Kick-off: left-hand five-finger dexterous robot hand

Our customers run robot arms in research labs and light assembly cells. They want to handle tools, handles and small parts made for people, and a two-jaw gripper can't. We will build them a dexterous hand with four fingers and an opposable thumb. It will be a premium product, at 300 a year.

Targets:
- 17 independently driven axes, and touch sensing at all five tips.
- 20 N on the middle of any finger pad, or 18 N on the thumb's, for a few seconds, with the digit straight or bent.
- Each joint crosses its full range within 2 s, unloaded. Duty is short strokes with a hold or a rest between them.
- Carries a 10 kg case by its handle, hanging below the wrist.
- An emergency stop cuts the supply. The hand must not let go, and must restart without homing.
- No longer than 250 mm from the mounting end to the longest fingertip. Palm, without the thumb, within 90 mm wide and 50 mm thick. Mass under 1 kg.
- Dry, clean indoor rooms.

Interfaces:
- The arm ends in a 40 H7 socket, 17 mm deep. Four radial M3 screws, 90° apart, lock the hand 9 mm from its mounting end, in conical seats with 8 mm mouths.
- One cable comes up inside that socket, with a four-pin A-coded M8 connector for 24 V and CAN. It gives 3 A for a second and 1.5 A for longer. The arm has no room for anything else of ours.

We are a small precision machine shop. There is no budget for large production tooling, and two fitters assemble everything by hand.

# The design

**What 20 N at a finger pad and 18 N at the thumb's ask of each joint**

The worst case is a straight digit, as bending only brings the pad nearer to the joints. I take segment lengths of 34.5, 33 and 22 mm for the longest finger, and 52, 28.5 and 28 mm for the thumb.

| Joint | Pad to pivot, mm | Needed, N m | Peak available, N m |
|---|---|---|---|
| Finger knuckle | 82 | 1.64 | 1.7 (index 1.9) |
| Finger middle joint | 48 | 0.95 | 1.0 |
| Fingertip | 15 | 0.29 | 0.5 |
| Thumb swivel | 37 | 0.67 | 2.2 |
| Thumb base | 99 | 1.78 | 1.9 |
| Thumb middle joint | 47 | 0.84 | 1.1 |
| Thumb tip | 18 | 0.33 | 0.5 |

The available torques are taken where each lever is shortest, so they hold at both ends of travel. The index finger's sideways swing has 1.6 N m, and the pad load asks nothing of it.

**Spending 17 axes**

Three bending joints in each finger make 12, and the thumb takes four. The last goes to the index finger as a sideways swing, to line it up with the thumb.

| Choice | Alternative | Why it loses |
|---|---|---|
| Swing on the index only | Swing on all fingers | Each swinging finger needs two 10 mm palm motors, 12 mm apart. Four pairs span 4 × 12 + 4 × 10 = 88 mm; a 90 mm palm with 1.6 mm walls has 86.8 inside |
| Middle and tip drives inside the finger segments | All finger drives in the palm | Thirteen motors need two rows, and eight transmissions must cross the moving knuckles |
| Segment motor beside its screw | Motor in line with its screw | Adds 17 mm to each segment. The longest finger's pad is then 116 mm from its knuckle, where 20 N needs 2.32 N m against 1.7, and the hand grows to 255 mm |
| Lead screws | Spur gearing with brakes | Needs 17 brakes to keep a grip when the supply is cut |
| Inner frame with thin shells | Shells that carry the drives | Opening the hand would disturb the palm drives |

**Screws that hold with no current**

Every axis has an M3 × 0.5 screw. Its thread rises at 3.4°, and greased friction of 0.1 holds up to about 6.6°, so a load can't turn it back.

- *Palm drives.* These are 10 mm motors with 36:1 gearing, 290 N rated and 580 N peak. Each pulls a 6.4 mm rod and an 8 mm link on a 7 mm lever. At 290 N the screw asks 290 × 0.236 = 68 N mm, or 68 / (36 × 0.8) = 2.4 mN m of the motor.
- *Segment drives.* These are flat-sided motors with 80:1 gearing, 220 N rated and 430 N peak. The unit is 20 mm long, without the lead clip on its cap. The finger levers are 4 mm, set so that the pull is equally strong at both ends of the middle joint's 102°.
- *Index finger.* Two rods, 12 mm apart, end in ball links. Equal travel bends the finger and unequal travel swings it, so both motors share the bending load.
- *Thumb swivel.* A palm-size drive with 16:1 gearing lies across the wrist. A pin on its nut works in the thumb arm's forked tail, 9 mm from the axis.

**Pivots in a 16 mm finger**

Hardened 2 mm pins turn in flanged bronze bushes, with 0.03 mm of clearance. The index knuckle is the worst: 1.9 N m on an effective lever of 2.97 mm is 640 N, or 320 N on each bush. Over 2 × 1.6 mm that is 100 MPa. Bronze bushes usually take about 120 MPa at rest, but only 40 while turning. At its rated 1.65 N m the joint still turns under 87 MPa. This is not solved yet: the knuckles need thicker pins and longer bushes before release.

**Cutting 300 hands a year from solid**

| Pieces | Material | Process | What it asks of the shape |
|---|---|---|---|
| Frame, wrist plate, segments, tips, thumb housing and cover, guides, swivel bracket | 7075-T6 | Milled, anodised | Pockets open to one side or end, with cutter radii in their corners |
| Front and back shell | 6061-T6 | Milled, anodised | 1.6 mm walls, open towards the seam |
| Brackets, fork, cross, knuckle links, thumb arm and post | 17-4PH, bought hardened | Milled | Compact pieces with short slots |
| Push rods, swivel shaft | 17-4PH | Turned | Round, with a milled slot or flat |
| Bushes, rod nuts, segment rods | Phosphor bronze | Turned; the rod nuts' flat and the segment rods' foot and fork milled | Bush bore and seat cut in one chucking |
| Swivel nut | Phosphor bronze | Milled | Round slider with a fin and pin |
| Segment links | Spring steel | Laser cut, eyes reamed | Flat, 1.5 mm |
| Swivel stop | 301 spring steel | Laser cut | Flat, 1.2 mm |
| Palm, finger and thumb pads | Silicone | Compression moulded | Three small moulds, no large tooling |

Hardened steel goes into the knuckle mounts, where up to 640 N bears on thin cheeks. Aluminium does for the lighter loads at the finger joints, and saves mass.

**What we buy**

We buy six palm-size and eleven segment gearmotors, each with its encoder and driver in the cap. We also buy the ball links, dowels, touch sensors, M8 connector, screws and plugs. The gearmotors are built to order, and are the largest supply risk.

**One cable in, three wires up each digit**

The M8 connector sits inside the mounting stub. A power board carries the fuse, a diode, surge clamps and hold-up capacitors. The control board has eleven fused sockets: one for each palm-size drive and one for each digit. A digit's three wires run from drive to drive and on to its touch sensor. At the finger joints a lead crosses behind the pin, as a short loop between two held points.

All drives at rated force and full speed would take 5 × 0.36 + 0.32 + 11 × 0.21 = 4.4 A. The controller therefore slows them to stay within 3 A and 1.5 A. Force is not reduced.

When the supply falls, the capacitors keep the encoders alive while the controller stores all 17 positions. The screws hold those positions until the restart.

**Building and opening it**

1. Fit the rods and palm motors in the frame.
2. Build each finger on the bench, and screw its bracket to the frame from behind.
3. Build the thumb swivel on the wrist plate, then bolt the plate to the frame.
4. Fit the boards, leads and front shell.
5. Screw the finished thumb to its arm with two screws and plug it in.
6. Close the back shell with four screws.

For service, the back shell comes off first and exposes both boards. The thumb leaves as a unit.

**Check against the brief**

| Target | Verdict |
|---|---|
| 17 driven axes, five touch sensors | Met |
| 20 N at a finger pad, 18 N at the thumb's | To be tested; the first table shows a margin at every joint, but the motor ratings are estimates |
| Full range in 2 s | To be tested; the slowest is the thumb swivel, 18 mm at 12.5 mm/s = 1.44 s |
| 10 kg case | To be tested; 25 N a finger at 18 mm is 0.45 N m, against 0.5 rated at the middle joint |
| Holds when the supply is cut | To be tested under vibration; the threads lock by calculation |
| Restart without homing | To be tested |
| Length 250 mm | Met, 221 |
| Palm 90 × 50 mm | Met, 77.5 × 44.8 |
| Mass under 1 kg | To be tested; estimate 850 g |
| 40 H7 socket, M3 screws, M8 connector | Met; stub 39.97 ± 0.02 mm |
| 3 A and 1.5 A supply | To be tested; relies on the controller's limit |
| Dry indoor use | Met; joints are open and would not stand splashes |
| 300 a year, no large tooling | Tooling met, with three small moulds; the volume isn't shown until machining hours, and fitting hours for two fitters, are worked out |
| Premium cost | Not costed |

These weak spots stay open:
- The knuckles' bushes are overloaded when they turn at rated torque, and need thicker pins and more length.
- The palm motors' rated torque is about twice what such motors usually give for long. It suits short strokes only, and the supplier must confirm it. The full pad load nearly doubles it again for seconds, so the winding's heating must be worked out; if it is too hot, the motor must grow.
- Clearances add up to an estimated 4 mm of play at a straight, unloaded fingertip. A grip takes it up, but picking up small parts has to be tried; if it fails, the pins need closer fits.
- The index finger swings inwards by only 3° beside a straight middle finger. Its full 10° needs the middle finger bent. We must ask the buyer whether that will do; if not, the two fingers must stand further apart.

design.py (build123d, millimetres) builds the pieces and their assembly, and ends with product, the parts list, where each made piece names the folder of its shop programs. Its other words: bodies: what moves as one, the first standing still; joins: how the copies of a body hold; joints: a tree, each at 0 in the pose drawn; flexible: thin and springy; stops: copies that meet at the end of a range; loops: pins that close a linkage; couples: gears, screws, belts and cables; order: each copy with the way it comes from, and how far; show: about six seconds of the product at work; stands: false if it is held, hung or bolted down; mounted: what a wall, door or bench holds; part_of: the larger machine; carries: the load of its use; yearly: how many are made in a year; spec: the ratings, loads, sizes and flows of such a product; drives: what moves each axis; tools: tool points with their payload; harnesses: wires and cables with their ends, holds and runs, cut to length; tolerances: datums, sizes and fits that matter, by piece. Part 1 of 3:

FILE: design.py
"""Left dexterous hand with 17 axes, each worked by a lead screw and, but for the thumb's swivel, a rod and a link."""
import math
from collections import defaultdict
from functools import cache

from build123d import *


ADD, CUT, KEEP = Mode.ADD, Mode.SUBTRACT, Mode.INTERSECT
X, Y, Z = Vector(1, 0, 0), Vector(0, 1, 0), Vector(0, 0, 1)
SIDES = (-1, 1)

# ---- Pins, bushes and screws
PIN, PIN_OVER, PIN_RUN, PIN_SLIP = 2, 0.01, 2.04, 2.05  # graded dowel, its oversize, the hole that turns on it, and one that it only locates
BUSH_D, BUSH_L, BUSH_FLANGE, BUSH_RECESS = 3, 1.6, (3.7, 0.3), (3.8, 0.25)  # the flange stops the press and is the thrust face
PIVOT_PRESS, BUSH_CLOSES, BUSH_PRESS = 0.016, 0.01, 0.03  # oversize of a 3 mm bush, what its bore loses by it, and oversize of an 8 mm bush
PIVOT_BAND = 0.004  # each way on a 3 mm bush, which is then 0.002 to 0.02 tight in its H7 seat
SPRING_PIN, SPRING_PIN_L = 1.5, 10  # ISO 8752
SPOT_FACE = 2  # level with a spring pin's end, where its drill starts on a segment's rounded edge
M16, M2, M25, M3 = 1.6, 2, 2.5, 3
PITCH, FINE_PITCH = {M16: 0.35, M2: 0.4, M25: 0.45, M3: 0.5}, 0.5
CLEAR = {M16: 1.8, M2: 2.2, M25: 2.7}
SUNK_HEAD = {M16: 3, M2: 4.5, M25: 5.6}  # ISO 7046 and ISO 10642
CAP_HEAD = {M2: 3.8, M25: 4.5}  # ISO 4762
CONE_SCREW = {M16: (2, 0.4), M3: (4, 0.75)}  # ISO 4027: length, and the flat at its point
PLAY, LEAD_IN = 0.05, 0.3
ROD_PLAY = 0.08  # hard anodising of a guide, or pressing of a bush, takes 0.03 of it

# ---- Finger segments: origin on the lower pivot, x across, y to the back, z along
FINGER_W, FINGER_FRONT, FRONT_R, BACK_R = 16, -8, 5, 3.5
FINGER_BACK = (7.2, 9.1, 8)  # the back's arc at its foot, crown and head
FIRST_L, FIRST_LONG_L, MIDDLE_L, MIDDLE_LONG_L = 30, 34.5, 29.5, 33
CHEEK_R, CHEEK_X, HOOD_Y, HOOD_R = 4.5, 6.6, 5.2, 2
LUG_R, LUG_X, ROOT_R = 2.5, 6.5, 1.6
CLEVIS_X, CLEVIS_R, CLEVIS_FLARE, LINK_SLOT, FLOOR_Z = 2, 1.9, 2.4, 1.7, 4.5
ACCESS_D = 2.2  # way in for the link pin
SIGHT_SLOT, SIGHT_AT = (2.4, 1.1), (1.3, 2.5)
OIL_HOLE, OIL_HOLE_AT = 1, (0.4, 1.1)  # beside a tip drive's gear case
FIRST_HEAD = [(10, -4.2), (0, -4.8), (-4.6, -7.4), (-8.5, -15)]  # (y, z) from the upper pivot
MIDDLE_HEAD = [(10, -4.2), (0, -4.8), (-5.3, -4.8), (-8.5, -8.6)]
MIDDLE_FOOT = [(-8.5, 13), (-6, 6), (-CHEEK_R, FLOOR_Z + 0.1), (0, 0, CHEEK_R), (10, -2)]
HEEL_STOP, HEEL_LAND = 2, (7.5, 5.8)  # a finger joint's stop: degrees past straight, and y of its back and front
KNUCKLE_PIN, KNUCKLE_EYE_R, KNUCKLE_R = (-5.8, 4), 2.1, 3.2
FIRST_FOOT = [(-8.5, 12), (*KNUCKLE_PIN, KNUCKLE_EYE_R), (0, 0, KNUCKLE_R), (2, 4.5, 7), (10, 12)]
INDEX_FOOT = [(-8.5, 12), (*KNUCKLE_PIN, KNUCKLE_EYE_R), (-2.5, 1.9), (0, -0.5, 2.5), (1.5, 5, 7.6), (10, 12)]
KNUCKLE_GAP, KNUCKLE_ROOF, KNUCKLE_SHOULDER = 3.5, 6.6, 4
GRILLE_Y, GRILLE_TOP, GRILLE_SLOTS, GRILLE_PITCH, GRILLE_SLOT = -7, 11.2, 4, 1.5, (1.1, 0.3)  # ribbed recess in the middle finger's first segment
KNUCKLE_NOTCH, BALL_NOTCH = (5.4, -3.4, 7), (4.5, -2.7, 7.4)  # floor x, back y, top z
INDEX_FLOOR_Z, INDEX_FORK_GAP = 5.2, 2.9
MOUTH, MOUTH_Y, MOUTH_DEPTH = (12.6, 3.4), -4.35, 11.5

# ---- Segment drive: y from the rod's axis, z from the gear case's underside
FIRST_DROP, MIDDLE_DROP, HOUSING_DROP, THUMB_MIDDLE_DROP = 23.9, 23.4, 24.1, 23.1  # from the driven pivot to the pocket's floor
POCKET_X, POCKET_FRONT, POCKET_BACK, POCKET_R, CASE_FRONT = 4.9, -3.1, 10.9, 3.1, -2.4
CASE_H, HEAD_TOP, STATOR_TOP, CAP_TOP, DRIVER = 3, 7.5, 18.5, 19, (8.3, 20)  # the driver is potted on the cap's rear: its front and top
SPUR_D, JOURNAL_D, CASE_WALLS = 4.2, 2, (0.3, 0.5)  # floor and lid of the spur case
CASE_SCREW, CASE_SEAT_X, CASE_DRAW = (3.6, 2.6), 4, 0.1  # cone-point screws: (y, z), where their points end, and how far their seats lie above them
PORT_X, PORT_Y, PORT_WALL = -1.2, 6.1, 0.4  # mouth of the socket on the cap, for the next unit's plug
PLUG, PLUG_KEY, PLUG_BARB = (3, 3, 1.2), 0.5, (1.2, 0.3, 0.6)  # barb: length, reach, height
LEAD_CLIP, LEAD_CLIP_X, LEAD_GRIP = (1.2, 2.6, 1.8), 0.9, 1.4  # the cap's clip; it and the grommets close on a lead to LEAD_GRIP
WIRES_Z = LEAD_GRIP / 2 + PLAY  # above the cap
BASE_LEAD_AT = (-3.7, 3.5)  # on the cap of the thumb's base motor
GUIDE_SCREW_Y, GUIDE_SCREW_SUNK, GUIDE_BACK_R = -0.1, 0.25, 1
GUIDE_BACK, GUIDE_STEP, GUIDE_TOP, GUIDE_PIN = 2.75, 3.8, 14.2, (-3.5, 5.4)  # half of the pin lies in the guide's front
ROD_BORE, ROD_ABOVE, ROD_BELOW, ROD_SLOT = 4.5, 1.9, 12.1, 2
KEY_W, KEY_L, KEY_R, SHANK_D = 7, 5, 1.6, 4.4  # the rod's oblong foot takes the thread's torque to the guide
SCREW_ENTRY = 10  # with the rod down on the gear case; 3.5 or more bear with a joint straight, at 11 MPa under its rated torque
SMALL_SCREW_TOP, ROD_TAPPED = CASE_H + SCREW_ENTRY, SCREW_ENTRY + 1.5 * PITCH[M3]
LINK_L, LINK_T, LINK_R, LINK_WAIST = 5.7, 1.5, 1.8, 1.7
LEAD_AT, LEAD_HOLE, GROMMET, GROMMET_NOSE = (-2.9, 6.1), 3.8, (4, 2.2), 0.8  # the lead's plug passes the hole, and a slit grommet then closes it
FINGER_ROD_Y, FINGER_LEVER = -3, (4, 56)  # lever: radius, and degrees above the front

# ---- Tips: width, length, radius of the end, front, pad seat, back, ledge, edge radius, (y, z) of the centre holes, and of the foot behind the cheeks
THUMB_HEEL = [(4.4, -1.2), (10, -1.2)]
FINGERTIP = dict(width=FINGER_W, length=22, end=7.2, front=-6.4, seat=2, back=6.6, ledge=7.2, edge=3.5, centre=(-3, 5.6), heel=[(10, -1)])
THUMB_TIP = dict(width=17, length=28, end=7.2, front=-11, seat=1, back=5, ledge=8.8, edge=2, centre=(-6.9, 7), heel=THUMB_HEEL)
TIP_RIM, CENTRE_HOLE = 1.1, (0.8, 1.6, 1)  # the centre holes hold a tip while its pad is bonded: bore, mouth, depth
SENSOR = (9.6, 0.8, 9)

# ---- Knuckles: x, z, first and middle segment
KNUCKLE_Y = -1
FINGERS = {"index": (-28.5, 131.5, FIRST_L, MIDDLE_L), "middle": (-9, 131.5, FIRST_LONG_L, MIDDLE_LONG_L),
           "ring": (7.5, 127.5, FIRST_L, MIDDLE_LONG_L), "little": (24, 123.5, FIRST_L, MIDDLE_L)}
SEAT_Z, BRACKET_T, BRACKET_BACK, BRACKET_TAIL, BRACKET_R = -8.5, 2, 4, -16.5, 3.5
BRACKET_SCREW = (4, -13)
TIE_BRIDGE, TIE_Z, TIE_HOLE = (2, 3.6, 5), -9.5, 2.5  # on a bracket's back, for the finger's lead
FORK_Y, FORK_R, CROSS_X, CROSS_Y, CROSS_R = (2.9, 4.5), 2.1, 6.25, 2.8, 2.5
FORK_WAIST = (1.6, -4)  # half width, from this height down: room for the bent finger's swing
CROSS_PIN_L, CROSS_PIN_NECK, CROSS_SCREW_X = 6, (1.6, 0.9), 3.7  # a set screw stands in the neck of each knuckle pin
BALL_X, BALL_D, BALL_W, BALL_EYE_R, BALL_EYE_T, BALL_NECK = 6, 3.6, 2, 2.6, 1.3, (2.7, 3)
AXLE_L, CLIP_GROOVE, CLIP_D, CLIP_T = 18, 1.5, 4, 0.4  # DIN 6799 size 1.5
T_LINK_L, T_LINK_T, T_LINK_R = 8, 2, 1.9

# ---- Palm drives: z from the knuckle
PUSH_Y, PUSH_BORE, PUSH_ABOVE, PUSH_BELOW, PUSH_SLOT = -6, 6.5, 2.2, 20, (2.1, 2.9)
PUSH_HOLLOW, PUSH_TAPPED = (3.3, 16.4), 8
NUT_SPIGOT, NUT_RELIEF, NUT_FLANGE, NUT_FLAT = (5, 9), (4.3, 1.2), (10.4, 2), 4.1
LOCK_NUT, NUT_DROP = (7, 1.6), 3  # across flats and height; from the rod's foot to the nut's flange
ROD_BUSH, ROD_BUSH_SUNK = (8, 10), 2.5
WINDOW_Z, MOTOR_SEAT_Z = (-40.5, -22.5), -46.5
GEARMOTOR, NOSE, LEAD_SCREW_L = (10, 30), (6, 6), 22.5

# ---- Wrist and palm
STUB_D, STUB_L, PLATE_TOP = 40, 17, 20
STUB_PLAY, STUB_BAND = 0.03, 0.02  # off the stub, and its tolerance each way, for the arm's socket of 40 H7 (ISO 286)
STUB_HOLE_Z, STUB_MOUTH, STUB_MOUTH_DEPTH = 9, 8, 1.2
STUB_BORE, STUB_BORE_DEPTH = 26, 11  # a box spanner passes round the socket, and the cable's coupling nut stands out
STUB_RELIEF_STEP = 21  # degrees between the blind holes that lighten the stub's wall; two of them take the frame's bolts
PLATE_POCKET, PLATE_POCKET_FLOOR = [(3, -17), (13.5, -11), (18, 3), (7.5, 3), (3, -5)], 14  # lightens the plate beside the swivel bracket
SOCKET_AT, SOCKET_THREAD = (0, 3.5), (8, 0.5)  # M8 socket, IEC 61076-2-104
WALL, SEAM_GAP = 1.6, 0.1
PALM_LEFT, PALM_RIGHT, PALM_FRONT, PALM_BACK = -41.5, 35, -14, 20.5
# Sections: left, right, front, back, corner radius at front and back, crown at front and back
COLLAR = (-34, 34, -PALM_BACK, PALM_BACK, 14.5, 14.5, 5.5, 5.5)
PALM = (PALM_LEFT, PALM_RIGHT, PALM_FRONT, PALM_BACK, 5.5, 9, 0, 0)
HEEL_ROWS = [(41, *COLLAR), (44, -34.5, 34.6, -21.8, PALM_BACK, 13.3, 14, 5.6, 5),
             (48, -37, 35.8, -24.3, PALM_BACK, 10.5, 13, 6.5, 4), (52, -40.6, 36, -24, PALM_BACK, 9, 12, 6.5, 2.5),
             (57, PALM_LEFT, 35.3, -21, PALM_BACK, 7, 10, 4.7, 1), (61, PALM_LEFT, PALM_RIGHT, -18.5, PALM_BACK, 6, 9, 3.2, 0.4),
             (68, PALM_LEFT, PALM_RIGHT, -15.3, PALM_BACK, 5.5, 9, 1, 0.1), (76, *PALM)]
COWL_ROWS = [(116, *PALM), (124, -41.2, 34.7, PALM_FRONT, 19.3, 5.5, 9.5, 0, 0), (133, -40, 33.5, PALM_FRONT, 15, 5.5, 11, 0, 0)]
RIM_STEPS = [(-45, 122), (-1.8, 122, 2), (0.8, 118.2, 2), (14.4, 118.2, 2), (17, 114.5, 2), (40, 114.5)]
COWL_RISE = 0.7  # the back shell's rim climbs behind the knuckles
SEAM_Y, COLLAR_SEAM_Y, EAR_R, EAR_ROOT_R = 5, -5.5, 2.2, 1.6
FRONT_EARS = {PALM_LEFT: (68.3, 94.3, 109), PALM_RIGHT: (68.3, 94.3, 103)}  # the lowest, and those on the right
BACK_EARS = dict.fromkeys(FRONT_EARS, (63.7, 89.7))
SEAM_BENDS = [(COLLAR_SEAM_Y + 2, 35, -2), (-2, 39.5, 2), (3, 50, -3), (SEAM_Y - 3, 57, 3)]
SLOT_Z, SLOT_H, SLOT_END = 36.9, 6.4, -3.6
PAD_OUTLINE = [(-34.7, 111.6, 8), (-34.7, 72.7, 7), (-7.5, 72.7, 7), (7.5, 56.4, 7), (27.3, 56.4, 8), (27.3, 111.6, 8)]
PAD_SUNK, PAD_PROUD = 0.7, 0.3

# ---- Palm frame and boards
FRAME_FRONT, FRAME_WEB, FRAME_BACK, RIB_W = -12.2, -1.7, KNUCKLE_Y + BRACKET_BACK, 3.3
LEG_X, LEG_Y, LEG_Z, LEG_RIB, ARCH = 24, (5.3, 8.5), (40.5, 47), (19.5, 12), (7.5, 43.5)
FOOT_TOP, FOOT_OUTLINE = 27, [(26.5, LEG_Y[0]), (26.5, 11.1, 2), (15, 15.5, 4), (-15, 15.5, 4), (-26.5, 11.1, 2), (-26.5, LEG_Y[0])]
FOOT_BOLT, FOOT_SCREW, FOOT_DOWEL, BOLT_BORE = (11.7, 11.7), (23, 8.2), (15.5, 7.4), 5
CONTROL_BOARD, CONTROL_AT, CONTROL_HOLES = (66, 30), (-3.25, 6, 88), [(-29.7, 0), (29.7, 0), (-5.2, 11.5)]
POWER_BOARD, POWER_AT, POWER_HOLES = (38, 30), (0, 9.5, 47), [(-15.7, -11.7), (15.7, -11.7)]
BOARD_T, BOARD_R, BOSS_D = 1.2, 1.5, 4.6
LEAD_PORT, LEAD_PORT_D, LEAD_PORT_MOUTH = (16, 52), 7, 7.8
WEB_POCKET, WEB_POCKET_Z, WEB_POCKET_PITCH = (11, 2.5), (58, 76), 16
UPPER_POCKET_Z, UPPER_POCKET_DEPTH = 80, 3.5
UPPER_POCKETS = [(-29.5, -17, 113.5), (-14, -1.5, 113.5), (5.5, 23, 105.5)]  # left, right and top, between the board's bosses

# ---- Thumb swivel
SWIVEL_AT, ARM_Z, ARM_ANGLE, ARM_W, ARM_HUB_R, ARM_SCREWS = (-18, -9), (34.3, 39.5), 214, 6.5, 5.1, (25, 31.2)
TENON_W, TENON_H, TENON_PLAY = 4.2, 1, 0.08  # keys the thumb's post to the arm; with both widths milled to +-0.03, 0.02 of the play is left at worst
TAIL_ANGLE, TAIL_L, YOKE_PIN, SWIVEL_LEVER = 45, 13.9, 3, 9  # the tail ends in an arc about the axis, 0.4 clear of the frame's leg
ARM_BRIDGE_X, ARM_TIE_Z = -2.9, 44  # the bridge for the thumb lead's tie
ARM_GROOVE = (2.1, 2.1, 4.6, 20.5)  # width, depth, from and to along the arm
BEARING, BEARING_FLANGE, BEARING_BOSS_R, BEARING_BOSS_Z = (5, 8, 4), (10, 1), 5.7, (22.5, 32.8)
SHAFT_HEAD, SHAFT_FLAT = (7, 1), 2.1
SWIVEL_SCREW_Z, SWIVEL_SEAT_X, SWIVEL_LEAD_Z = 30.5, 1, -27.5
SLIDE_BORE, SLIDE_DEPTH, SLIDE_END, SLIDE_W, SLIDE_TOP, SLIDE_SLOT_END = 6.5, 24.9, -30.5, 10, 34.1, -6.7
STOP_W, STOP_T, STOP_Z, STOP_SCREWS = 8, 1.2, (20.1, 29.5), (22.4, 25.7)
SUPPLY_WAY = (-4.5, 0, 24.5)  # corner and ceiling of the bracket's relief over the socket
SLIDER_L, SLIDER_SHOULDER, SLIDER_NOSE, FIN_L, FIN_ROOT_R = 6.4, 2, 2.6, 4, 1.1
SWIVEL_BOLTS, SWIVEL_DOWELS = [(-8, -6.5), (-2.8, -10)], [(-16, 0), (-3, -3.5)]

# ---- Thumb
THUMB_BASE, THUMB_LEAN = (-51.6, -28, 45.8), 10
THUMB_POSE = (-30, 16, -6)  # base, middle and tip, each bent from the link before
THUMB_W, THUMB_HOUSING_L, THUMB_MIDDLE_L, THUMB_FRONT_R, THUMB_BACK_R = 17, 52, 28.5, 4, 2
THUMB_ROD_Y, BASE_ROD_Y = -5.2, -7.2
BASE_LEVER, THUMB_MIDDLE_LEVER, THUMB_TIP_LEVER = (7.5, 24), (5, 30), (5, 42)
HOUSING_FRONT, HOUSING_CORE, HOUSING_BACK = -15.5, -12.4, [(4.3, -10), (8.7, 26), (6, 52)]
HOUSING_HEAD = [(12, -4.8), (0, -4.8), (-7.5, -4.8), (-16, -10.6)]
HOUSING_FOOT = [(-16, 7), (-4, 7), (0, -4.6, 3.2), (12, -6.8)]
THUMB_MIDDLE_FRONT, THUMB_MIDDLE_BACK = [(-15.2, -5), (-10, 31)], [(5.3, -5), (7.1, 13), (5.8, 31)]
THUMB_MIDDLE_HEAD = [(10, -4.8), (0, -4.8), (-6.5, -4.8), (-15, -9.8)]
THUMB_MIDDLE_FOOT = [(-15, 11.5), (-6.3, 4.9), (0, 0, CHEEK_R), *THUMB_HEEL]
THUMB_LIP = [(12, -1.7), (5.5, -1.7), (4.4, -3.7, -1.1)]  # closes the back of a thumb joint, and leaves an eye behind the cheek
THUMB_HOOD_Y, THUMB_FLOOR_Z = 3.9, 3.6
THUMB_GUIDE_PIN, THUMB_GUIDE_SCREW = (-5.6, 7.2), (-3.9, 1.8)
THUMB_GUIDE_STEP, THUMB_GUIDE_HOLE = 5, 1.7
JUMPER_WAY, JUMPER_GROOVE = [(-2.4, 4.9), (0.9, 18), (0.9, 23.8)], 1.8  # (y, z) and depth, under the cover
COVER_W, COVER_TOP, COVER_FOOT, COVER_R, COVER_EDGE_R = 23, 26, [(-16, -9.4), (12, -6.8)], 4.5, 2.5
COVER_SCREWS, COVER_NOTCH = [(6.3, 21), (2.2, -3.8)], (-4, -10, 1)  # the screws are M1.6, the smallest tap
COVER_BLEND_R, COVER_BLEND_Y = 2, (-11, 6)  # the hollow blend from the cover's top edge into the housing's sides
POST_X, POST_HUB_R, POST_WEB_R, POST_FOOT, POST_TOE = 2.4, 2.4, 3, (-15.5, -5.3, -3), (7, -8)
POST_HOLLOW, POST_HOLLOW_R = (6.2, 66), 3.1  # between hub and clevis, room for the base motor's cap
THUMB_SOCKET_AT, THUMB_SOCKET_L, THUMB_SOCKET_SOLE = (4.6, -15.4), 4.6, 0.4  # its mouth, on the post's instep

SWING, KNUCKLE_BEND, MIDDLE_BEND, TIP_BEND = 10, 86, 102, 79
SWIVEL, BASE_RANGE, THUMB_MIDDLE_RANGE, THUMB_TIP_RANGE = 90, [-18.5, 30], [-16, 53.3], [0, 72.2]

# ---- Rated and peak N m where the lever is shortest, and degrees a second
# The pins' friction (0.1) takes 0.3 off each lever, which leaves 2.97 at a knuckle, 2.36 at a middle joint and 2.8 at the thumb's.
# The drivers' current limit sets the peaks of the index knuckle, its swing, the tip joints and the thumb's base and middle joint.
RATINGS = {"knuckle": (0.85, 1.7, 74), "index knuckle": (1.65, 1.9, 74), "index swing": (0.8, 1.6, 75),
           "middle joint": (0.5, 1, 86), "tip joint": (0.45, 0.5, 83),
           "thumb swivel": (1.1, 2.2, 80), "thumb base": (1.4, 1.9, 41), "thumb middle joint": (0.55, 1.1, 62), "thumb tip joint": (0.45, 0.5, 62)}

# ---- Drives: mm/s without load, efficiency of the gears, N mm at the screw for each N of thrust, rated and peak N
# A greased M3 thread (friction 0.1) asks 0.236 N mm, and the ball race of a segment drive 0.005 more.
VOLTS, SUPPLY_AMPS, INLET_FUSE, SOCKET_FUSE = 24, 3, 2, 0.75
THRUSTS = {"palm": (8, 0.8, 0.236, 290, 580), "swivel": (12.5, 0.8, 0.236, 165, 330), "segment": (5.2, 0.7, 0.241, 220, 430)}


# ======================================================================== sketches and features
def lever(radius, angle):
    """(y, z) of a link pin."""
    return -radius * math.cos(math.radians(angle)), radius * math.sin(math.radians(angle))


def polar(radius, angle, about=(0, 0)):
    return about[0] + radius * math.cos(math.radians(angle)), about[1] + radius * math.sin(math.radians(angle))


def outline(corners):
    """A polygon; a third number rounds that corner."""
    with BuildSketch(mode=Mode.PRIVATE) as sketch:
        points = [c[:2] for c in corners]
        turning = sum(a[0] * b[1] - a[1] * b[0] for a, b in zip(points, points[1:] + points[:1]))
        Polygon(*(points if turning > 0 else points[::-1]), align=None)
        for u, v, radius in (c for c in corners if len(c) == 3 and c[2]):
            fillet(sketch.vertices().sort_by_distance((u, v, 0))[0], radius)
    return sketch.sketch


def panel(u0, u1, v0, v1, low_r=0, high_r=0):
    """A rectangle, with a radius at its two low and its two high corners."""
    return outline([(u0, v0, low_r), (u1, v0, low_r), (u1, v1, high_r), (u0, v1, high_r)])


def belt(circles):
    """Tangents and arcs, anticlockwise round points (u, v) and circles (u, v, r); a negative r is hollow."""
    circles = [(Vector(*c[:2]), c[2] if len(c) == 3 else 0) for c in circles]
    runs = []
    for (a, ra), (b, rb) in zip(circles, circles[1:] + circles[:1]):
        heading = math.atan2((b - a).Y, (b - a).X) - math.asin((rb - ra) / (b - a).length)
        out = Vector(math.sin(heading), -math.cos(heading))
        runs.append((a + out * ra, b + out * rb))
    with BuildSketch(mode=Mode.PRIVATE) as sketch:
        with BuildLine():
            for (start, end), (onward, _) in zip(runs, runs[1:] + runs[:1]):
                Line(start, end)
                if (onward - end).length > 1e-6:
                    TangentArc(end, onward, tangent=end - start)
        make_face()
    return sketch.sketch


def disc(u, v, diameter):
    with BuildSketch(mode=Mode.PRIVATE) as sketch:
        with Locations((u, v)):
            Circle(diameter / 2)
    return sketch.sketch


def slot(a, b, width):
    return belt([(*a, width / 2), (*b, width / 2)])


def along_x(sketch, x0, x1, mode=ADD):
    """Extrudes a (y, z) sketch."""
    return extrude(Plane.YZ.offset(x0) * sketch, x1 - x0, dir=X, mode=mode)


def along_y(sketch, y0, y1, mode=ADD):
    """Extrudes an (x, z) sketch."""
    return extrude(Plane.XZ.offset(-y0) * sketch, y1 - y0, dir=Y, mode=mode)


def along_z(sketch, z0, z1, mode=ADD):
    """Extrudes an (x, y) sketch."""
    return extrude(Plane.XY.offset(z0) * sketch, z1 - z0, dir=Z, mode=mode)


def turned(profile, at=(0, 0, 0), way=Z, mode=ADD):
    """Revolves (radius, height) points about an axis."""
    revolve(Plane(at, z_dir=way).location * (Plane.XZ * outline(profile)), Axis(at, way), mode=mode)


def hole(at, way, diameter, depth):
    extrude(Plane(at, z_dir=way) * disc(0, 0, diameter), depth, dir=way, mode=CUT)


def tapped(at, way, size, depth, run_out=2):
    """A blind thread, with its core hole some pitches deeper."""
    pitch = PITCH.get(size, FINE_PITCH)
    hole(at, way, size, depth)
    hole(at, way, size - pitch, depth + run_out * pitch)


def reamed(at, way, diameter, depth):
    """A blind fit, with its pilot hole a little deeper."""
    hole(at, way, diameter, depth)
    hole(at, way, diameter - 0.2, depth + 0.7)


def bush_seats(at, way, reach):
    """Two seats in line, each with a recess for its bush's flange."""
    hole(Vector(at) - way * reach, way, BUSH_D, 2 * reach)
    for side in SIDES:
        hole(Vector(at) + way * side * reach, way * -side, *BUSH_RECESS)


def countersunk(at, way, size, depth, threaded=False):
    head, shank = SUNK_HEAD[size] / 2, (size if threaded else CLEAR[size]) / 2
    turned([(0, -0.5), (head + 0.5, -0.5), (shank, head - shank), (shank, depth), (0, depth)], at, way, CUT)


# ======================================================================== finger and thumb segments
def segment_skin(width, front, back, front_r, back_r):
    """Flat sides, a straight front and an arched back, with all four long edges rounded."""
    with BuildPart(mode=Mode.PRIVATE) as skin:
        with BuildSketch(Plane.YZ):
            with BuildLine():
                Polyline(back[0], *front, back[2])
                ThreePointArc(*back)
            make_face()
        extrude(amount=width / 2, both=True)
        fillet(skin.edges().filter_by(GeomType.CIRCLE), back_r)
        fillet(skin.faces().sort_by(Axis.Y)[0].edges().sort_by(SortBy.LENGTH)[-2:], front_r)
    return skin.part


def finger_skin(length):
    low, high = -5, length + 3
    return segment_skin(FINGER_W, [(FINGER_FRONT, low), (FINGER_FRONT, high)],
                        list(zip(FINGER_BACK, (low, 0.55 * length, high))), FRONT_R, BACK_R)


def segment_ends(length, foot, head, lip=()):
    """Trims both ends, and stands the two bushed lugs of the upper pivot on the head."""
    head = [(y, length + z) for y, z in head]
    rim = [(y, length + z, *r) for y, z, *r in lip] + head[2:] if lip else head
    along_x(belt(foot + rim), -COVER_W, COVER_W, KEEP)
    back, middle, front = head[:3]
    level = lambda y, end: middle[1] + (end[1] - middle[1]) * y / end[0]
    lug = outline([(front[0], front[1] - 1), (4.4, front[1] - 1), (4.4, level(4.4, back)), (LUG_R, level(LUG_R, back), ROOT_R),
                   (LUG_R, length), (-LUG_R, length), (-LUG_R, level(-LUG_R, front), ROOT_R), front])
    for side in SIDES:
        along_x(lug, side * POCKET_X, side * LUG_X)
        along_x(disc(0, length, 2 * LUG_R), side * POCKET_X, side * LUG_X)
    bush_seats((0, 0, length), X, LUG_X)


def stop_lip(head, heel):
    """The rim behind a finger joint's lugs. The next segment's heel lands flat on it, and so keeps off the motor's cap."""
    back, middle = head[:2]
    rise = (back[1] - middle[1]) / back[0]
    root = (LUG_R + ROOT_R, middle[1] + rise * (LUG_R + ROOT_R) + ROOT_R * math.hypot(1, rise), -ROOT_R)
    slope = math.asin(CHEEK_R / math.hypot(*heel)) + math.atan2(heel[1], heel[0]) - math.radians(HEEL_STOP)
    return [back, *[(y, y * math.tan(slope) - CHEEK_R / math.cos(slope)) for y in HEEL_LAND], root, middle]


def guide_screw(width):
    """Head of the screw whose tip lies over a rod guide, from the gear case."""
    return Vector(width / 2 - GUIDE_SCREW_SUNK, GUIDE_SCREW_Y, GUIDE_TOP + M16 / 2 + PLAY)


def drive_pocket(width, rod_y, seat, way=1, guide_pin=GUIDE_PIN, guide_step=GUIDE_STEP, screwed=False):
    """Pocket for a gearmotor, which two cone-point screws wedge onto its floor, and for its rod guide, which a pin or a screw keeps in.
    Tightened to 0.35 N m the two screws press down with 900 N, where the peak thrust lifts with 650; the guide takes no thrust."""
    for front, floor in ((CASE_FRONT, 0), (POCKET_FRONT, CASE_H), (guide_pin[0], guide_step)):
        along_z(panel(-POCKET_X, POCKET_X, rod_y + front, rod_y + POCKET_BACK, POCKET_R, POCKET_R), seat + way * floor, seat + way * 40, CUT)
    for side in SIDES:
        hole((side * width / 2, rod_y + CASE_SCREW[0], seat + way * CASE_SCREW[1]), X * -side, M3, width / 2 - POCKET_X)
    if screwed:
        countersunk(guide_screw(width) + (0, rod_y, seat), -X, M16, width / 2 - POCKET_X, threaded=True)
    else:
        hole((width / 2, rod_y + guide_pin[0], seat + way * guide_pin[1]), -X, SPRING_PIN, width)


def spot_face(rod_y, seat, guide_pin=GUIDE_PIN):
    hole((SPRING_PIN_L / 2, rod_y + guide_pin[0], seat + guide_pin[1]), X, SPOT_FACE, THUMB_W / 2)


def cheeks_and_clevis(width, pin_lever, hood=HOOD_Y, floor=FLOOR_Z):
    """The lower end of a middle segment or tip: two cheeks, the hood between them, and the link's clevis."""
    y, z = lever(*pin_lever)
    along_z(panel(-CHEEK_X, CHEEK_X, -20, hood, 0, HOOD_R if hood == HOOD_Y else ROOT_R), -6, floor, CUT)
    if hood == THUMB_HOOD_Y:
        along_z(panel(-CHEEK_X, CHEEK_X, 0, 20), -6, THUMB_HEEL[0][1], CUT)
    for side in SIDES:
        along_x(belt([(y, z, CLEVIS_R), (y + CLEVIS_R + CLEVIS_FLARE, floor + 1), (y - CLEVIS_R, floor + 1.5)]), side * LINK_SLOT / 2, side * CLEVIS_X)
    along_z(slot((0, y - 4), (0, y + CLEVIS_R), LINK_SLOT), -6, z + LINK_R + 0.15, CUT)
    hole((-CLEVIS_X, y, z), X, PIN, 2 * CLEVIS_X)
    along_x(disc(y, z, ACCESS_D) if width == FINGER_W else slot((y, z), (y - 4, z - 2), ACCESS_D), CHEEK_X, width / 2, CUT)
    hole((-width / 2, 0, 0), X, PIN, width)
    (long, wide), (sy, sz) = SIGHT_SLOT, SIGHT_AT
    for side in SIDES:
        along_x(slot((sy - (long - wide) / 2, sz), (sy + (long - wide) / 2, sz), wide), side * (CHEEK_X - 0.5), side * width / 2, CUT)


def lead_hole(rod_y, seat, floor):
    hole((LEAD_AT[0], rod_y + LEAD_AT[1], seat), -Z, LEAD_HOLE, seat - floor)


def front_notches(x, y, z):
    for side in SIDES:
        along_x(outline([(-10, -6), (y, -6), (y, z, ROOT_R), (-10, z)]), side * x, side * FINGER_W, CUT)


def mouth(length):
    (long, wide) = MOUTH
    along_z(slot(((wide - long) / 2, MOUTH_Y), ((long - wide) / 2, MOUTH_Y), wide), length - MOUTH_DEPTH, length, CUT)


def grille():
    wide, deep = GRILLE_SLOT
    along_z(panel(-KNUCKLE_GAP, KNUCKLE_GAP, -10, GRILLE_Y), KNUCKLE_ROOF, GRILLE_TOP, CUT)
    for k in range(GRILLE_SLOTS):
        x = (k - (GRILLE_SLOTS - 1) / 2) * GRILLE_PITCH
        along_y(slot((x, KNUCKLE_ROOF - 1), (x, GRILLE_TOP - 0.8), wide), GRILLE_Y, GRILLE_Y + deep, CUT)


def first_segment(length):
    seat = length - FIRST_DROP
    with BuildPart() as segment:
        add(finger_skin(length))
        segment_ends(length, FIRST_FOOT, FIRST_HEAD, stop_lip(FIRST_HEAD, MIDDLE_FOOT[-1]))
        drive_pocket(FINGER_W, FINGER_ROD_Y, seat)
        spot_face(FINGER_ROD_Y, seat)
        mouth(length)
        along_z(panel(-KNUCKLE_GAP, KNUCKLE_GAP, -10, HOOD_Y + 1, 0, HOOD_R + 0.1), -6, KNUCKLE_ROOF, CUT)
        if length == FIRST_LONG_L:
            grille()
        for side in SIDES:
            along_x(panel(-10, 11, -6, KNUCKLE_SHOULDER), side * LUG_X, side * FINGER_W, CUT)
        front_notches(*KNUCKLE_NOTCH)
        bush_seats((0, 0, 0), X, LUG_X)
        hole((-LUG_X, *KNUCKLE_PIN), X, PIN, 2 * LUG_X)
        lead_hole(FINGER_ROD_Y, seat, -6)
    return segment.part


def make_first_segment():
    return first_segment(FIRST_L)


def make_long_first_segment():
    return first_segment(FIRST_LONG_L)


def make_index_first_segment():
    seat = FIRST_L - FIRST_DROP
    with BuildPart() as segment:
        add(finger_skin(FIRST_L))
        segment_ends(FIRST_L, INDEX_FOOT, FIRST_HEAD, stop_lip(FIRST_HEAD, MIDDLE_FOOT[-1]))
        drive_pocket(FINGER_W, FINGER_ROD_Y, seat)
        spot_face(FINGER_ROD_Y, seat)
        mouth(FIRST_L)
        along_z(panel(-CHEEK_X, CHEEK_X, -CROSS_R - 1.3, HOOD_Y + 1, 0, HOOD_R), -6, INDEX_FLOOR_Z, CUT)
        along_z(panel(-INDEX_FORK_GAP, INDEX_FORK_GAP, -10, 0), -6, INDEX_FLOOR_Z, CUT)
        front_notches(*BALL_NOTCH)
        hole((-FINGER_W / 2, 0, 0), X, BUSH_D, FINGER_W)
        hole((-LUG_X, *KNUCKLE_PIN), X, PIN, 2 * LUG_X)
        lead_hole(FINGER_ROD_Y, seat, INDEX_FLOOR_Z)
    return segment.part


def middle_segment(length):
    seat = length - MIDDLE_DROP
    with BuildPart() as segment:
        add(finger_skin(length))
        segment_ends(length, MIDDLE_FOOT, MIDDLE_HEAD, stop_lip(MIDDLE_HEAD, FINGERTIP["heel"][0]))
        cheeks_and_clevis(FINGER_W, FINGER_LEVER)
        drive_pocket(FINGER_W, FINGER_ROD_Y, seat, screwed=True)
        lead_hole(FINGER_ROD_Y, seat, FLOOR_Z)
        hole((-FINGER_W / 2, FINGER_ROD_Y + OIL_HOLE_AT[0], seat + OIL_HOLE_AT[1]), X, OIL_HOLE, FINGER_W / 2)
    return segment.part


def make_middle_segment():
    return middle_segment(MIDDLE_L)


def make_long_middle_segment():
    return middle_segment(MIDDLE_LONG_L)


def tip_half_width(z, width, length, end, ledge, **_):
    """A tip's outline from the front: straight to the ledge, a long flank arc, then the end arc."""
    rise, inset = length - end - ledge, width / 2 - end
    flank = end + (rise ** 2 + inset ** 2) / (2 * inset)
    blend = ledge + rise * flank / (flank - end)
    if z is None:
        return blend
    if z < blend:
        return width / 2 - flank + math.sqrt(flank ** 2 - (z - ledge) ** 2)
    return math.sqrt(end ** 2 - (z - length + end) ** 2)


def tip(sizes, pin_lever, hood):
    width, length, _, front, seat, back, ledge, edge, centre, heel = sizes.values()
    half, blend = width / 2, tip_half_width(None, **sizes)
    neck = tip_half_width(blend, **sizes)
    with BuildPart() as body:
        with BuildSketch(Plane.XZ.offset(-back)):
            with BuildLine():
                Polyline((-half, ledge), (-half, -6), (half, -6), (half, ledge))
                for side in SIDES:
                    TangentArc((side * half, ledge), (side * neck, blend), tangent=(0, 1))
                ThreePointArc((-neck, blend), (0, length), (neck, blend))
            make_face()
        extrude(amount=back - seat, dir=-Y)
        fillet(body.faces().sort_by(Axis.Y)[-1].edges().sort_by(Axis.Z)[1:], edge)
        along_z(panel(-half, half, front, seat, FRONT_R - 1), -6, ledge)
        along_x(belt([(front - 0.5, ledge - TIP_RIM + 0.3), (-CHEEK_R, FLOOR_Z - 0.4), (0, 0, CHEEK_R), *heel,
                      (10, length + 1), (front - 0.5, length + 1)]), -width, width, KEEP)
        cheeks_and_clevis(width, pin_lever, hood)
        hole((LEAD_AT[0], seat - SENSOR[1] / 2, 0), Z, LEAD_HOLE, ledge + 0.5)
        bore, wide, deep = CENTRE_HOLE
        for side in SIDES:
            turned([(0, 0), (wide / 2, 0), (bore / 2, (wide - bore) / 2), (bore / 2, deep), (0, deep)], (side * half, *centre), X * -side, CUT)
    return body.part


def make_fingertip():
    return tip(FINGERTIP, FINGER_LEVER, HOOD_Y)


def make_thumb_tip():
    return tip(THUMB_TIP, THUMB_TIP_LEVER, THUMB_HOOD_Y)


def sensor_recess(sizes):
    (wide, thick, long), seat, ledge = SENSOR, sizes["seat"], sizes["ledge"]
    with BuildPart(mode=Mode.PRIVATE) as recess:
        along_y(panel(-wide / 2 - 0.1, wide / 2 + 0.1, ledge, ledge + long + 0.6, 0, 3), seat - thick, seat + 1)
    return recess.part


def pad_depth(sizes, degrees):
    """A pad's thickness, by the angle round its dome from the ledge."""
    return (sizes["seat"] - sizes["front"]) * math.cos(math.radians(degrees)) ** 1.15


def tip_pad(sizes):
    _, length, _, _, seat, _, ledge, *_ = sizes.values()
    sections = []
    for degrees in range(0, 81, 8):
        z = ledge + (length - ledge) * math.sin(math.radians(degrees))
        half, deep = tip_half_width(z, **sizes) - PLAY, pad_depth(sizes, degrees)
        sections.append(Plane.XY.offset(z) * panel(-half, half, seat - deep, seat, min(FRONT_R - 1 + degrees / 25, 0.8 * deep, 0.8 * half)))
    with BuildPart() as pad:
        loft(sections)
        add(sensor_recess(sizes), mode=CUT)
    return pad.part


def make_tip_pad():
    return tip_pad(FINGERTIP)


def make_thumb_pad():
    return tip_pad(THUMB_TIP)


# ======================================================================== segment drive
def rod_key(play=0):
    x, y = (KEY_W - play) / 2, (ROD_BORE - play) / 2
    return panel(-x, x, -y, y, KEY_R, KEY_R)


def guide_blank(pin, foot):
    """The oblong way for the rod's foot, and the groove by which the spring pin keeps the guide in."""
    half, (y, z) = POCKET_X - PLAY, pin
    along_z(panel(-half, half, y + PLAY, GUIDE_BACK, POCKET_R, GUIDE_BACK_R), foot, GUIDE_TOP)
    along_z(rod_key(), 0, GUIDE_TOP, CUT)
    along_x(panel(y, y + SPRING_PIN / 2, z - SPRING_PIN / 2, z + SPRING_PIN / 2 + 0.1), -POCKET_X, POCKET_X, CUT)


def make_rod_guide():
    half = POCKET_X - PLAY
    with BuildPart() as guide:
        along_z(panel(-half, half, POCKET_FRONT + PLAY, GUIDE_BACK, POCKET_R, GUIDE_BACK_R), CASE_H, GUIDE_TOP)
        guide_blank(GUIDE_PIN, GUIDE_STEP + 0.1)
    return guide.part


def make_thumb_guide():
    """Its leg reaches down before the gear case, and takes the tip of a side screw."""
    with BuildPart() as guide:
        guide_blank(THUMB_GUIDE_PIN, 0.1)
        along_z(panel(-POCKET_X, POCKET_X, CASE_FRONT - 0.1, POCKET_BACK), 0, CASE_H, CUT)
        hole((-POCKET_X, *THUMB_GUIDE_SCREW), X, THUMB_GUIDE_HOLE, 2 * POCKET_X)
    return guide.part


def make_thumb_tip_guide():
    with BuildPart() as guide:
        guide_blank(THUMB_GUIDE_PIN, THUMB_GUIDE_STEP)
    return guide.part


def make_pivot_bush():
    bore, r, chamfer, (flange, thick) = (PIN_RUN + BUSH_CLOSES) / 2, (BUSH_D + PIVOT_PRESS) / 2, LEAD_IN / 2, BUSH_FLANGE
    with BuildPart() as bush:
        turned([(bore, 0), (r - chamfer, 0), (r, chamfer), (r, BUSH_L - thick), (flange / 2, BUSH_L - thick), (flange / 2, BUSH_L), (bore, BUSH_L)])
    return bush.part


def rod_blank(bore, below, above):
    r = (bore - ROD_PLAY) / 2
    turned([(0, -below), (r - LEAD_IN, -below), (r, LEAD_IN - below), (r, above - LEAD_IN), (r - LEAD_IN, above), (0, above)])


def make_segment_rod():
    """Rod and nut in one, with an oblong foot as its key and a rounded fork; origin on its link pin."""
    with BuildPart() as rod:
        along_z(disc(0, 0, SHANK_D), -ROD_BELOW, ROD_ABOVE)
        along_x(belt([(-ROD_BORE, -ROD_BELOW), (ROD_BORE, -ROD_BELOW), (0, 0, ROD_ABOVE)]), -ROD_BORE, ROD_BORE, KEEP)
        along_z(rod_key(ROD_PLAY), -ROD_BELOW, KEY_L - ROD_BELOW)
        tapped((0, 0, -ROD_BELOW), Z, M3, ROD_TAPPED, 1.5)
        along_x(panel(-ROD_BORE, ROD_BORE, -ROD_SLOT, ROD_ABOVE), -LINK_SLOT / 2, LINK_SLOT / 2, CUT)
        hole((-ROD_BORE, 0, 0), X, PIN, 2 * ROD_BORE)
    return rod.part


def dog_bone(length, radius, waist):
    """Two eyes on the v axis, with a hollow flank on each side."""
    flank = (length ** 2 / 4 + waist ** 2 / 4 - radius ** 2) / (2 * radius - waist) - 0.05
    out = waist / 2 + flank + 0.05
    return belt([(0, 0, radius), (out, length / 2, -flank), (0, length, radius), (-out, length / 2, -flank)])


def make_segment_link():
    with BuildPart() as link:
        along_x(dog_bone(LINK_L, LINK_R, LINK_WAIST), -LINK_T / 2, LINK_T / 2)
        for z in (0, LINK_L):
            hole((-LINK_T, 0, z), X, PIN_RUN, 2 * LINK_T)
    return link.part


def plug_outline():
    """From the face where the wires leave; one corner is cut off, as its key."""
    long, half = PLUG[0], PLUG[1] / 2
    return outline([(0, -half), (0, half), (PLUG_KEY - long, half), (-long, half - PLUG_KEY), (-long, -half)])


def make_lead_plug():
    """Bought: crimped to a lead. It is pressed down into its socket, across the wires, so that no pull on them draws it; two barbs latch it."""
    (long, wide, high), (barb, reach, top) = PLUG, PLUG_BARB
    with BuildPart() as plug:
        along_z(plug_outline(), 0, high)
        along_x(outline([(-wide / 2, 0), (wide / 2, 0), (wide / 2 + reach, top), (-wide / 2 - reach, top)]), -(long + barb) / 2, (barb - long) / 2)
    return plug.part


@cache
def plug_socket():
    """Three walls round a lead plug, with a window for each barb."""
    (long, wide, high), (barb, _, top) = PLUG, PLUG_BARB
    with BuildPart(mode=Mode.PRIVATE) as socket:
        along_z(panel(-long - PORT_WALL, 0, -wide / 2 - PORT_WALL, wide / 2 + PORT_WALL), 0, high)
        along_z(plug_outline(), 0, high, CUT)
        along_z(panel(-(long + barb) / 2, (barb - long) / 2, -wide, wide), 0, top, CUT)
    return socket.part


def make_thumb_socket():
    """Bought: moulded onto the base motor's lead, which its tail grips. The thumb parts from the palm here."""
    half = PLUG[1] / 2 + PORT_WALL
    with BuildPart() as socket:
        along_z(panel(-THUMB_SOCKET_L, 0, -half, half), -THUMB_SOCKET_SOLE, 0)
        along_z(panel(-THUMB_SOCKET_L, -PLUG[0] - PORT_WALL, -half, half), 0, LEAD_CLIP[2])
        add(plug_socket())
    return socket.part


def make_grommet():
    with BuildPart() as grommet:
        along_z(disc(0, 0, GROMMET[0]), 0, GROMMET[1])
        hole((0, 0, 0), Z, LEAD_GRIP, GROMMET[1])
    return grommet.part


def make_segment_motor():
    """Bought: a spur case, and behind the lead screw an 8 mm planetary head and a flat-sided motor that fills the pocket.
    The cap carries encoder and driver, the socket for the next unit, and a clip for that unit's lead."""
    half, back, (long, wide, high), (floor, lid) = POCKET_X - PLAY, POCKET_BACK - PLAY, LEAD_CLIP, CASE_WALLS
    section = lambda inset: panel(inset - half, half - inset, GUIDE_BACK + PLAY + inset, back - inset, 0.5, POCKET_R - inset)
    point_r, wires = CONE_SCREW[M3][1] / 2 + CASE_DRAW, CAP_TOP + WIRES_Z
    with BuildPart() as motor:
        along_z(panel(-half, half, CASE_FRONT + PLAY, back, POCKET_R, POCKET_R), 0, CASE_H)
        along_z(section(0.15), CASE_H, CAP_TOP)
        for low, top in ((CASE_H, HEAD_TOP - 0.2), (HEAD_TOP, STATOR_TOP), (STATOR_TOP + 0.2, CAP_TOP)):
            along_z(section(0), low, top)
        along_z(section(0.3) - panel(-POCKET_X, POCKET_X, 0, DRIVER[0]), CAP_TOP, DRIVER[1])
        add(Pos(PORT_X, PORT_Y, CAP_TOP) * plug_socket())
        along_x(panel(PORT_Y - wide / 2, PORT_Y + wide / 2, CAP_TOP, CAP_TOP + high, 0, 0.8), LEAD_CLIP_X - long / 2, LEAD_CLIP_X + long / 2)
        for gap in (disc(PORT_Y, wires, LEAD_GRIP), panel(PORT_Y - PLAY, PORT_Y + PLAY, wires, CAP_TOP + high)):
            along_x(gap, LEAD_CLIP_X - long / 2, LEAD_CLIP_X + long / 2, CUT)
        hole((0, 0, floor), Z, SPUR_D + PLAY, CASE_H - floor - lid)
        hole((0, 0, floor), Z, JOURNAL_D + PLAY, CASE_H)
        for side in SIDES:
            turned([(0, -0.2), (point_r - 0.2, -0.2), (point_r + 1, 1), (0, 1)], (side * CASE_SEAT_X, CASE_SCREW[0], CASE_SCREW[1] + CASE_DRAW), X * side, CUT)
    return motor.part


def make_segment_screw():
    """The segment motor's output: its last spur wheel with the ball race on it, and the lead screw."""
    low, high, r = CASE_WALLS[0] + PLAY, CASE_H - CASE_WALLS[1] - PLAY, M3 / 2
    with BuildPart() as screw:
        turned([(0, low), (SPUR_D / 2, low), (SPUR_D / 2, high), (JOURNAL_D / 2, high), (JOURNAL_D / 2, CASE_H + PLAY),
                (r, CASE_H + PLAY), (r, SMALL_SCREW_TOP - LEAD_IN), (r - LEAD_IN, SMALL_SCREW_TOP), (0, SMALL_SCREW_TOP)])
    return screw.part

# ======================================================================== knuckles and palm drives
def bracket_foot(half, front):
    """An angle that sits on the frame's top edge and is screwed to its back."""
    back, top = BRACKET_BACK + BRACKET_T, SEAT_Z + BRACKET_T
    along_x(outline([(front, SEAT_Z), (BRACKET_BACK, SEAT_Z), (BRACKET_BACK, BRACKET_TAIL), (back, BRACKET_TAIL), (back, top), (front, top)]), -half, half)
    for side in SIDES:
        countersunk((side * BRACKET_SCREW[0], back, BRACKET_SCREW[1]), -Y, M2, BRACKET_T)
    wide, high, long = TIE_BRIDGE
    along_y(panel(-wide / 2, wide / 2, TIE_Z - long / 2, TIE_Z + long / 2, 0.5, 0.5), back, back + high)
    hole((-wide, back + 0.15 + TIE_HOLE / 2, TIE_Z), X, TIE_HOLE, 2 * wide)


def make_knuckle_bracket():
    top = SEAT_Z + BRACKET_T
    with BuildPart() as bracket:
        bracket_foot(FINGER_W / 2, -0.5)
        for side in SIDES:
            along_x(belt([(-0.5, top), (BRACKET_BACK + BRACKET_T, top), (0, 0, BRACKET_R)]), side * CHEEK_X, side * FINGER_W / 2)
        hole((-FINGER_W / 2, 0, 0), X, PIN, FINGER_W)
    return bracket.part


def make_index_fork():
    (inner, outer), crotch, (waist, hip) = FORK_Y, -CROSS_Y - 0.8, FORK_WAIST
    with BuildPart() as fork:
        along_x(outline([(-outer, FORK_R + 1), (-outer, crotch), (-0.5, SEAT_Z + 1), (outer, SEAT_Z + 1), (outer, FORK_R + 1), (inner, FORK_R + 1),
                         (inner, crotch, 1.1), (-inner, crotch, 1.1), (-inner, FORK_R + 1)]), -FORK_R - 1, FORK_R + 1)
        along_y(belt([(-waist, SEAT_Z), (waist, SEAT_Z), (waist, hip), (0, 0, FORK_R), (-waist, hip)]), -outer, outer, KEEP)
        bracket_foot(FINGER_W / 2 - 1, -0.5)
        hole((0, -FORK_Y[1], 0), Y, PIN, 2 * FORK_Y[1])
        for x, _ in both_sides((CROSS_SCREW_X, 0)):  # ways for the key of the cross's set screws
            along_z(panel(x - ACCESS_D / 2, x + ACCESS_D / 2, -1, ACCESS_D / 2), SEAT_Z, SEAT_Z + BRACKET_T, CUT)
    return fork.part


def make_index_cross():
    with BuildPart() as cross:
        Box(2 * CROSS_R, 2 * CROSS_Y, 2 * CROSS_Y)
        fillet(cross.edges().filter_by(Axis.X), 0.9)
        along_x(disc(0, 0, 2 * CROSS_R), -CROSS_X, CROSS_X)
        bush_seats((0, 0, 0), Y, CROSS_Y)
        hole((-CROSS_X, 0, 0), X, PIN, 2 * CROSS_X)
        for side in SIDES:
            hole((side * CROSS_SCREW_X, 0, 0), -Z, M16, CROSS_R)
    return cross.part


def make_necked_pin():
    """Bought: a dowel with a groove for a set screw; origin on its outer end."""
    r, (neck, wide), at = (PIN + PIN_OVER) / 2, CROSS_PIN_NECK, FINGER_W / 2 - CROSS_SCREW_X
    with BuildPart() as pin:
        add(make_pin(CROSS_PIN_L))
        turned([(neck / 2, at - wide / 2), (r + 1, at - wide / 2), (r + 1, at + wide / 2), (neck / 2, at + wide / 2)], mode=CUT)
    return pin.part


def make_knuckle_link():
    half = KNUCKLE_GAP - 0.1
    with BuildPart() as link:
        along_x(slot((0, 0), (0, T_LINK_L), 2 * T_LINK_R), -T_LINK_T / 2, T_LINK_T / 2)
        along_x(disc(0, T_LINK_L, 2 * T_LINK_R), -half, half)
        for z in (0, T_LINK_L):
            hole((-half, 0, z), X, PIN_RUN, 2 * half)
    return link.part


def make_ball_link():
    """Bought, with a ball swaged into each eye."""
    with BuildPart() as link:
        along_x(dog_bone(T_LINK_L, BALL_EYE_R, 2.6), -BALL_EYE_T / 2, BALL_EYE_T / 2)
        with Locations(Rot(0, 90, 0), Pos(0, 0, T_LINK_L) * Rot(0, 90, 0)):
            Sphere(BALL_D / 2 + 0.03, mode=CUT)
    return link.part


def make_link_ball():
    with BuildPart() as ball:
        Sphere(BALL_D / 2, rotation=(0, 90, 0))
        Box(BALL_W, 2 * BALL_D, 2 * BALL_D, mode=KEEP)
        hole((-BALL_W, 0, 0), X, PIN, 2 * BALL_W)
    return ball.part


def make_necked_ball():
    """The upper ball of a ball link: its necks keep the segment and the clip off the tilted link."""
    neck, long = BALL_NECK
    with BuildPart() as ball:
        add(make_link_ball())
        along_x(disc(0, 0, neck), -long / 2, long / 2)
        hole((-long, 0, 0), X, PIN_RUN, 2 * long)
    return ball.part


def make_ball_axle():
    """Bought: a hinge pin with a clip groove at each end; origin at its middle."""
    r, groove, end = (PIN + PIN_OVER) / 2, BALL_X + BALL_NECK[1] / 2, AXLE_L / 2
    half = [(r, groove), (CLIP_GROOVE / 2, groove), (CLIP_GROOVE / 2, groove + CLIP_T + PLAY), (r, groove + CLIP_T + PLAY), (r, end - 0.2), (r - 0.2, end), (0, end)]
    with BuildPart() as axle:
        turned([(u, -v) for u, v in half[::-1]] + half)
    return axle.part


def make_push_rod():
    """Origin on its link pin."""
    wide, deep = PUSH_SLOT
    with BuildPart() as rod:
        rod_blank(PUSH_BORE, PUSH_BELOW, PUSH_ABOVE)
        hole((0, 0, -PUSH_BELOW), Z, *PUSH_HOLLOW)
        tapped((0, 0, -PUSH_BELOW), Z, NUT_SPIGOT[0], PUSH_TAPPED)
        along_x(panel(-PUSH_BORE, PUSH_BORE, -deep, PUSH_ABOVE), -wide / 2, wide / 2, CUT)
        hole((-PUSH_BORE, 0, 0), X, PIN, 2 * PUSH_BORE)
    return rod.part


def make_rod_nut():
    """Origin on the flange, whose flat runs along the frame. The push rod is screwed on until its slot stands square, and a lock nut tightens it there."""
    r, long, (flange, thick), (neck, relief) = NUT_SPIGOT[0] / 2, NUT_SPIGOT[1], NUT_FLANGE, NUT_RELIEF
    with BuildPart() as nut:
        turned([(M3 / 2, -thick), (flange / 2, -thick), (flange / 2, 0), (neck / 2, 0), (neck / 2, relief), (r, relief),
                (r, long - LEAD_IN), (r - LEAD_IN, long), (M3 / 2, long)])
        along_z(panel(-flange, flange, NUT_FLAT, flange), -thick, 0, CUT)
    return nut.part


def make_rod_bush():
    r, long = (ROD_BUSH[0] + BUSH_PRESS) / 2, ROD_BUSH[1]
    with BuildPart() as bush:
        turned([(PUSH_BORE / 2, 0), (r - LEAD_IN, 0), (r, LEAD_IN), (r, long), (PUSH_BORE / 2, long)])
    return bush.part


def make_palm_motor():
    """Bought: threaded nose with thrust bearing, planetary head, motor, encoder and driver cap."""
    r, long = GEARMOTOR[0] / 2, GEARMOTOR[1]
    grooves = [p for z in (-25, -9) for p in ((r, z), (r - 0.3, z), (r - 0.3, z + 0.5), (r, z + 0.5))]
    with BuildPart() as motor:
        turned([(0, -long), (r - 0.5, -long), (r, 0.5 - long), *grooves, (r, 0), (NOSE[0] / 2, 0), (NOSE[0] / 2, NOSE[1]), (0, NOSE[1])])
        hole((0, 0, -3), Z, M3 + PLAY, 10)
        hole((0, 0, -3), Z, 7.05, 2)
    return motor.part


def make_palm_screw():
    """The palm motor's output: its planet carrier and the lead screw."""
    top = NOSE[1] + LEAD_SCREW_L
    with BuildPart() as screw:
        turned([(0, -2.95), (3.5, -2.95), (3.5, -1.05), (M3 / 2, -1.05), (M3 / 2, top - LEAD_IN), (M3 / 2 - LEAD_IN, top), (0, top)])
    return screw.part


# ======================================================================== wrist, frame and shells
def palm_section(left, right, front, back, front_r, back_r, front_crown, back_crown, inset=0):
    """Two flat sides, a crowned front and back, and four corner arcs."""
    middle, half, ends = (left + right) / 2, (right - left) / 2 - inset, []
    with BuildSketch(mode=Mode.PRIVATE) as sketch:
        with BuildLine():
            for way, apex, r, crown in ((-1, front + inset, front_r - inset, front_crown), (1, back - inset, back_r - inset, back_crown)):
                y, turn = apex - way * (crown + r), 2 * math.atan2(crown, half - r)
                at = lambda side, angle: (middle + side * way * (half - r + r * math.sin(angle)), y + way * r * math.cos(angle))
                ThreePointArc(at(1, math.pi / 2), at(1, turn / 2 + math.pi / 4), at(1, turn))
                if crown:
                    ThreePointArc(at(1, turn), (middle, apex), at(-1, turn))
                else:
                    Line(at(1, turn), at(-1, turn))
                ThreePointArc(at(-1, turn), at(-1, turn / 2 + math.pi / 4), at(-1, math.pi / 2))
                ends += [at(1, math.pi / 2), at(-1, math.pi / 2)]
            Line(ends[1], ends[2])
            Line(ends[3], ends[0])
        make_face()
    return sketch.sketch


def even_rows(rows, count):
    """Rows at even heights, on curves that leave both ends upright and never overshoot."""
    rates = [[(v - u) / (b[0] - a[0]) for u, v in zip(a, b)] for a, b in zip(rows, rows[1:])]
    level = [0] * len(rows[0])
    slopes = [level, *([2 * p * q / (p + q) if p * q > 0 else 0 for p, q in zip(a, b)] for a, b in zip(rates, rates[1:])), level]
    for i in range(count):
        z = rows[0][0] + (rows[-1][0] - rows[0][0]) * i / (count - 1)
        k = max(j for j in range(len(rates)) if rows[j][0] <= z)
        h = rows[k + 1][0] - rows[k][0]
        t = (z - rows[k][0]) / h
        yield z, *[(1 + 2 * t) * (1 - t) ** 2 * a + t * (1 - t) ** 2 * h * p + t * t * (3 - 2 * t) * b + t * t * (t - 1) * h * q
                   for a, b, p, q in zip(rows[k], rows[k + 1], slopes[k], slopes[k + 1])][1:]


@cache
def palm_skin(inset=0):
    """Collar, heel, palm and knuckle cowl as one solid; with an inset, the room inside them."""
    with BuildPart(mode=Mode.PRIVATE) as skin:
        along_z(palm_section(*COLLAR, inset), PLATE_TOP + SEAM_GAP - inset, HEEL_ROWS[0][0])
        loft([Plane.XY.offset(z) * palm_section(*row, inset) for z, *row in even_rows(HEEL_ROWS, 29)])
        along_z(palm_section(*PALM, inset), HEEL_ROWS[-1][0], COWL_ROWS[0][0])
        loft([Plane.XY.offset(z) * palm_section(*row, inset) for z, *row in COWL_ROWS])
    return skin.part


def before_seam(grow):
    """All that lies in front of the shells' seam, which winds round each screw to give it an ear."""
    root, reach = EAR_ROOT_R, 3.6
    with BuildPart(mode=Mode.PRIVATE) as half:
        for x, ears in FRONT_EARS.items():
            line = list(SEAM_BENDS)
            for z in ears:
                below = [b for b in BACK_EARS[x] if 0 < z - b < 5]
                line += [(SEAM_Y - root, below[0] - reach, root), (SEAM_Y, below[0], -EAR_R)] if below else [(SEAM_Y + root, z - reach, -root)]
                line += [(SEAM_Y, z, EAR_R), (SEAM_Y + root, z + reach, -root)]
            along_x(belt([(-40, 0), (COLLAR_SEAM_Y + grow, 0), *[(y, z, r + grow) for y, z, r in line], (SEAM_Y + grow, 140), (-40, 140)]), 0, 1.5 * x)
    return half.part


def shell_screws(ears):
    return [((x, SEAM_Y, z), way) for x, way in ((PALM_LEFT, X), (PALM_RIGHT, -X)) for z in ears[x]]


def pad_blank(grow):
    """All that lies before the floor of the palm pad's recess."""
    with BuildSketch(mode=Mode.PRIVATE) as shape:
        add(outline(PAD_OUTLINE))
        if grow:
            offset(amount=grow)
    with BuildPart(mode=Mode.PRIVATE) as blank:
        along_y(shape.sketch, -30, PALM_FRONT + 3)
        add(Pos(0, PAD_SUNK, 0) * palm_skin(), mode=CUT)
    return blank.part
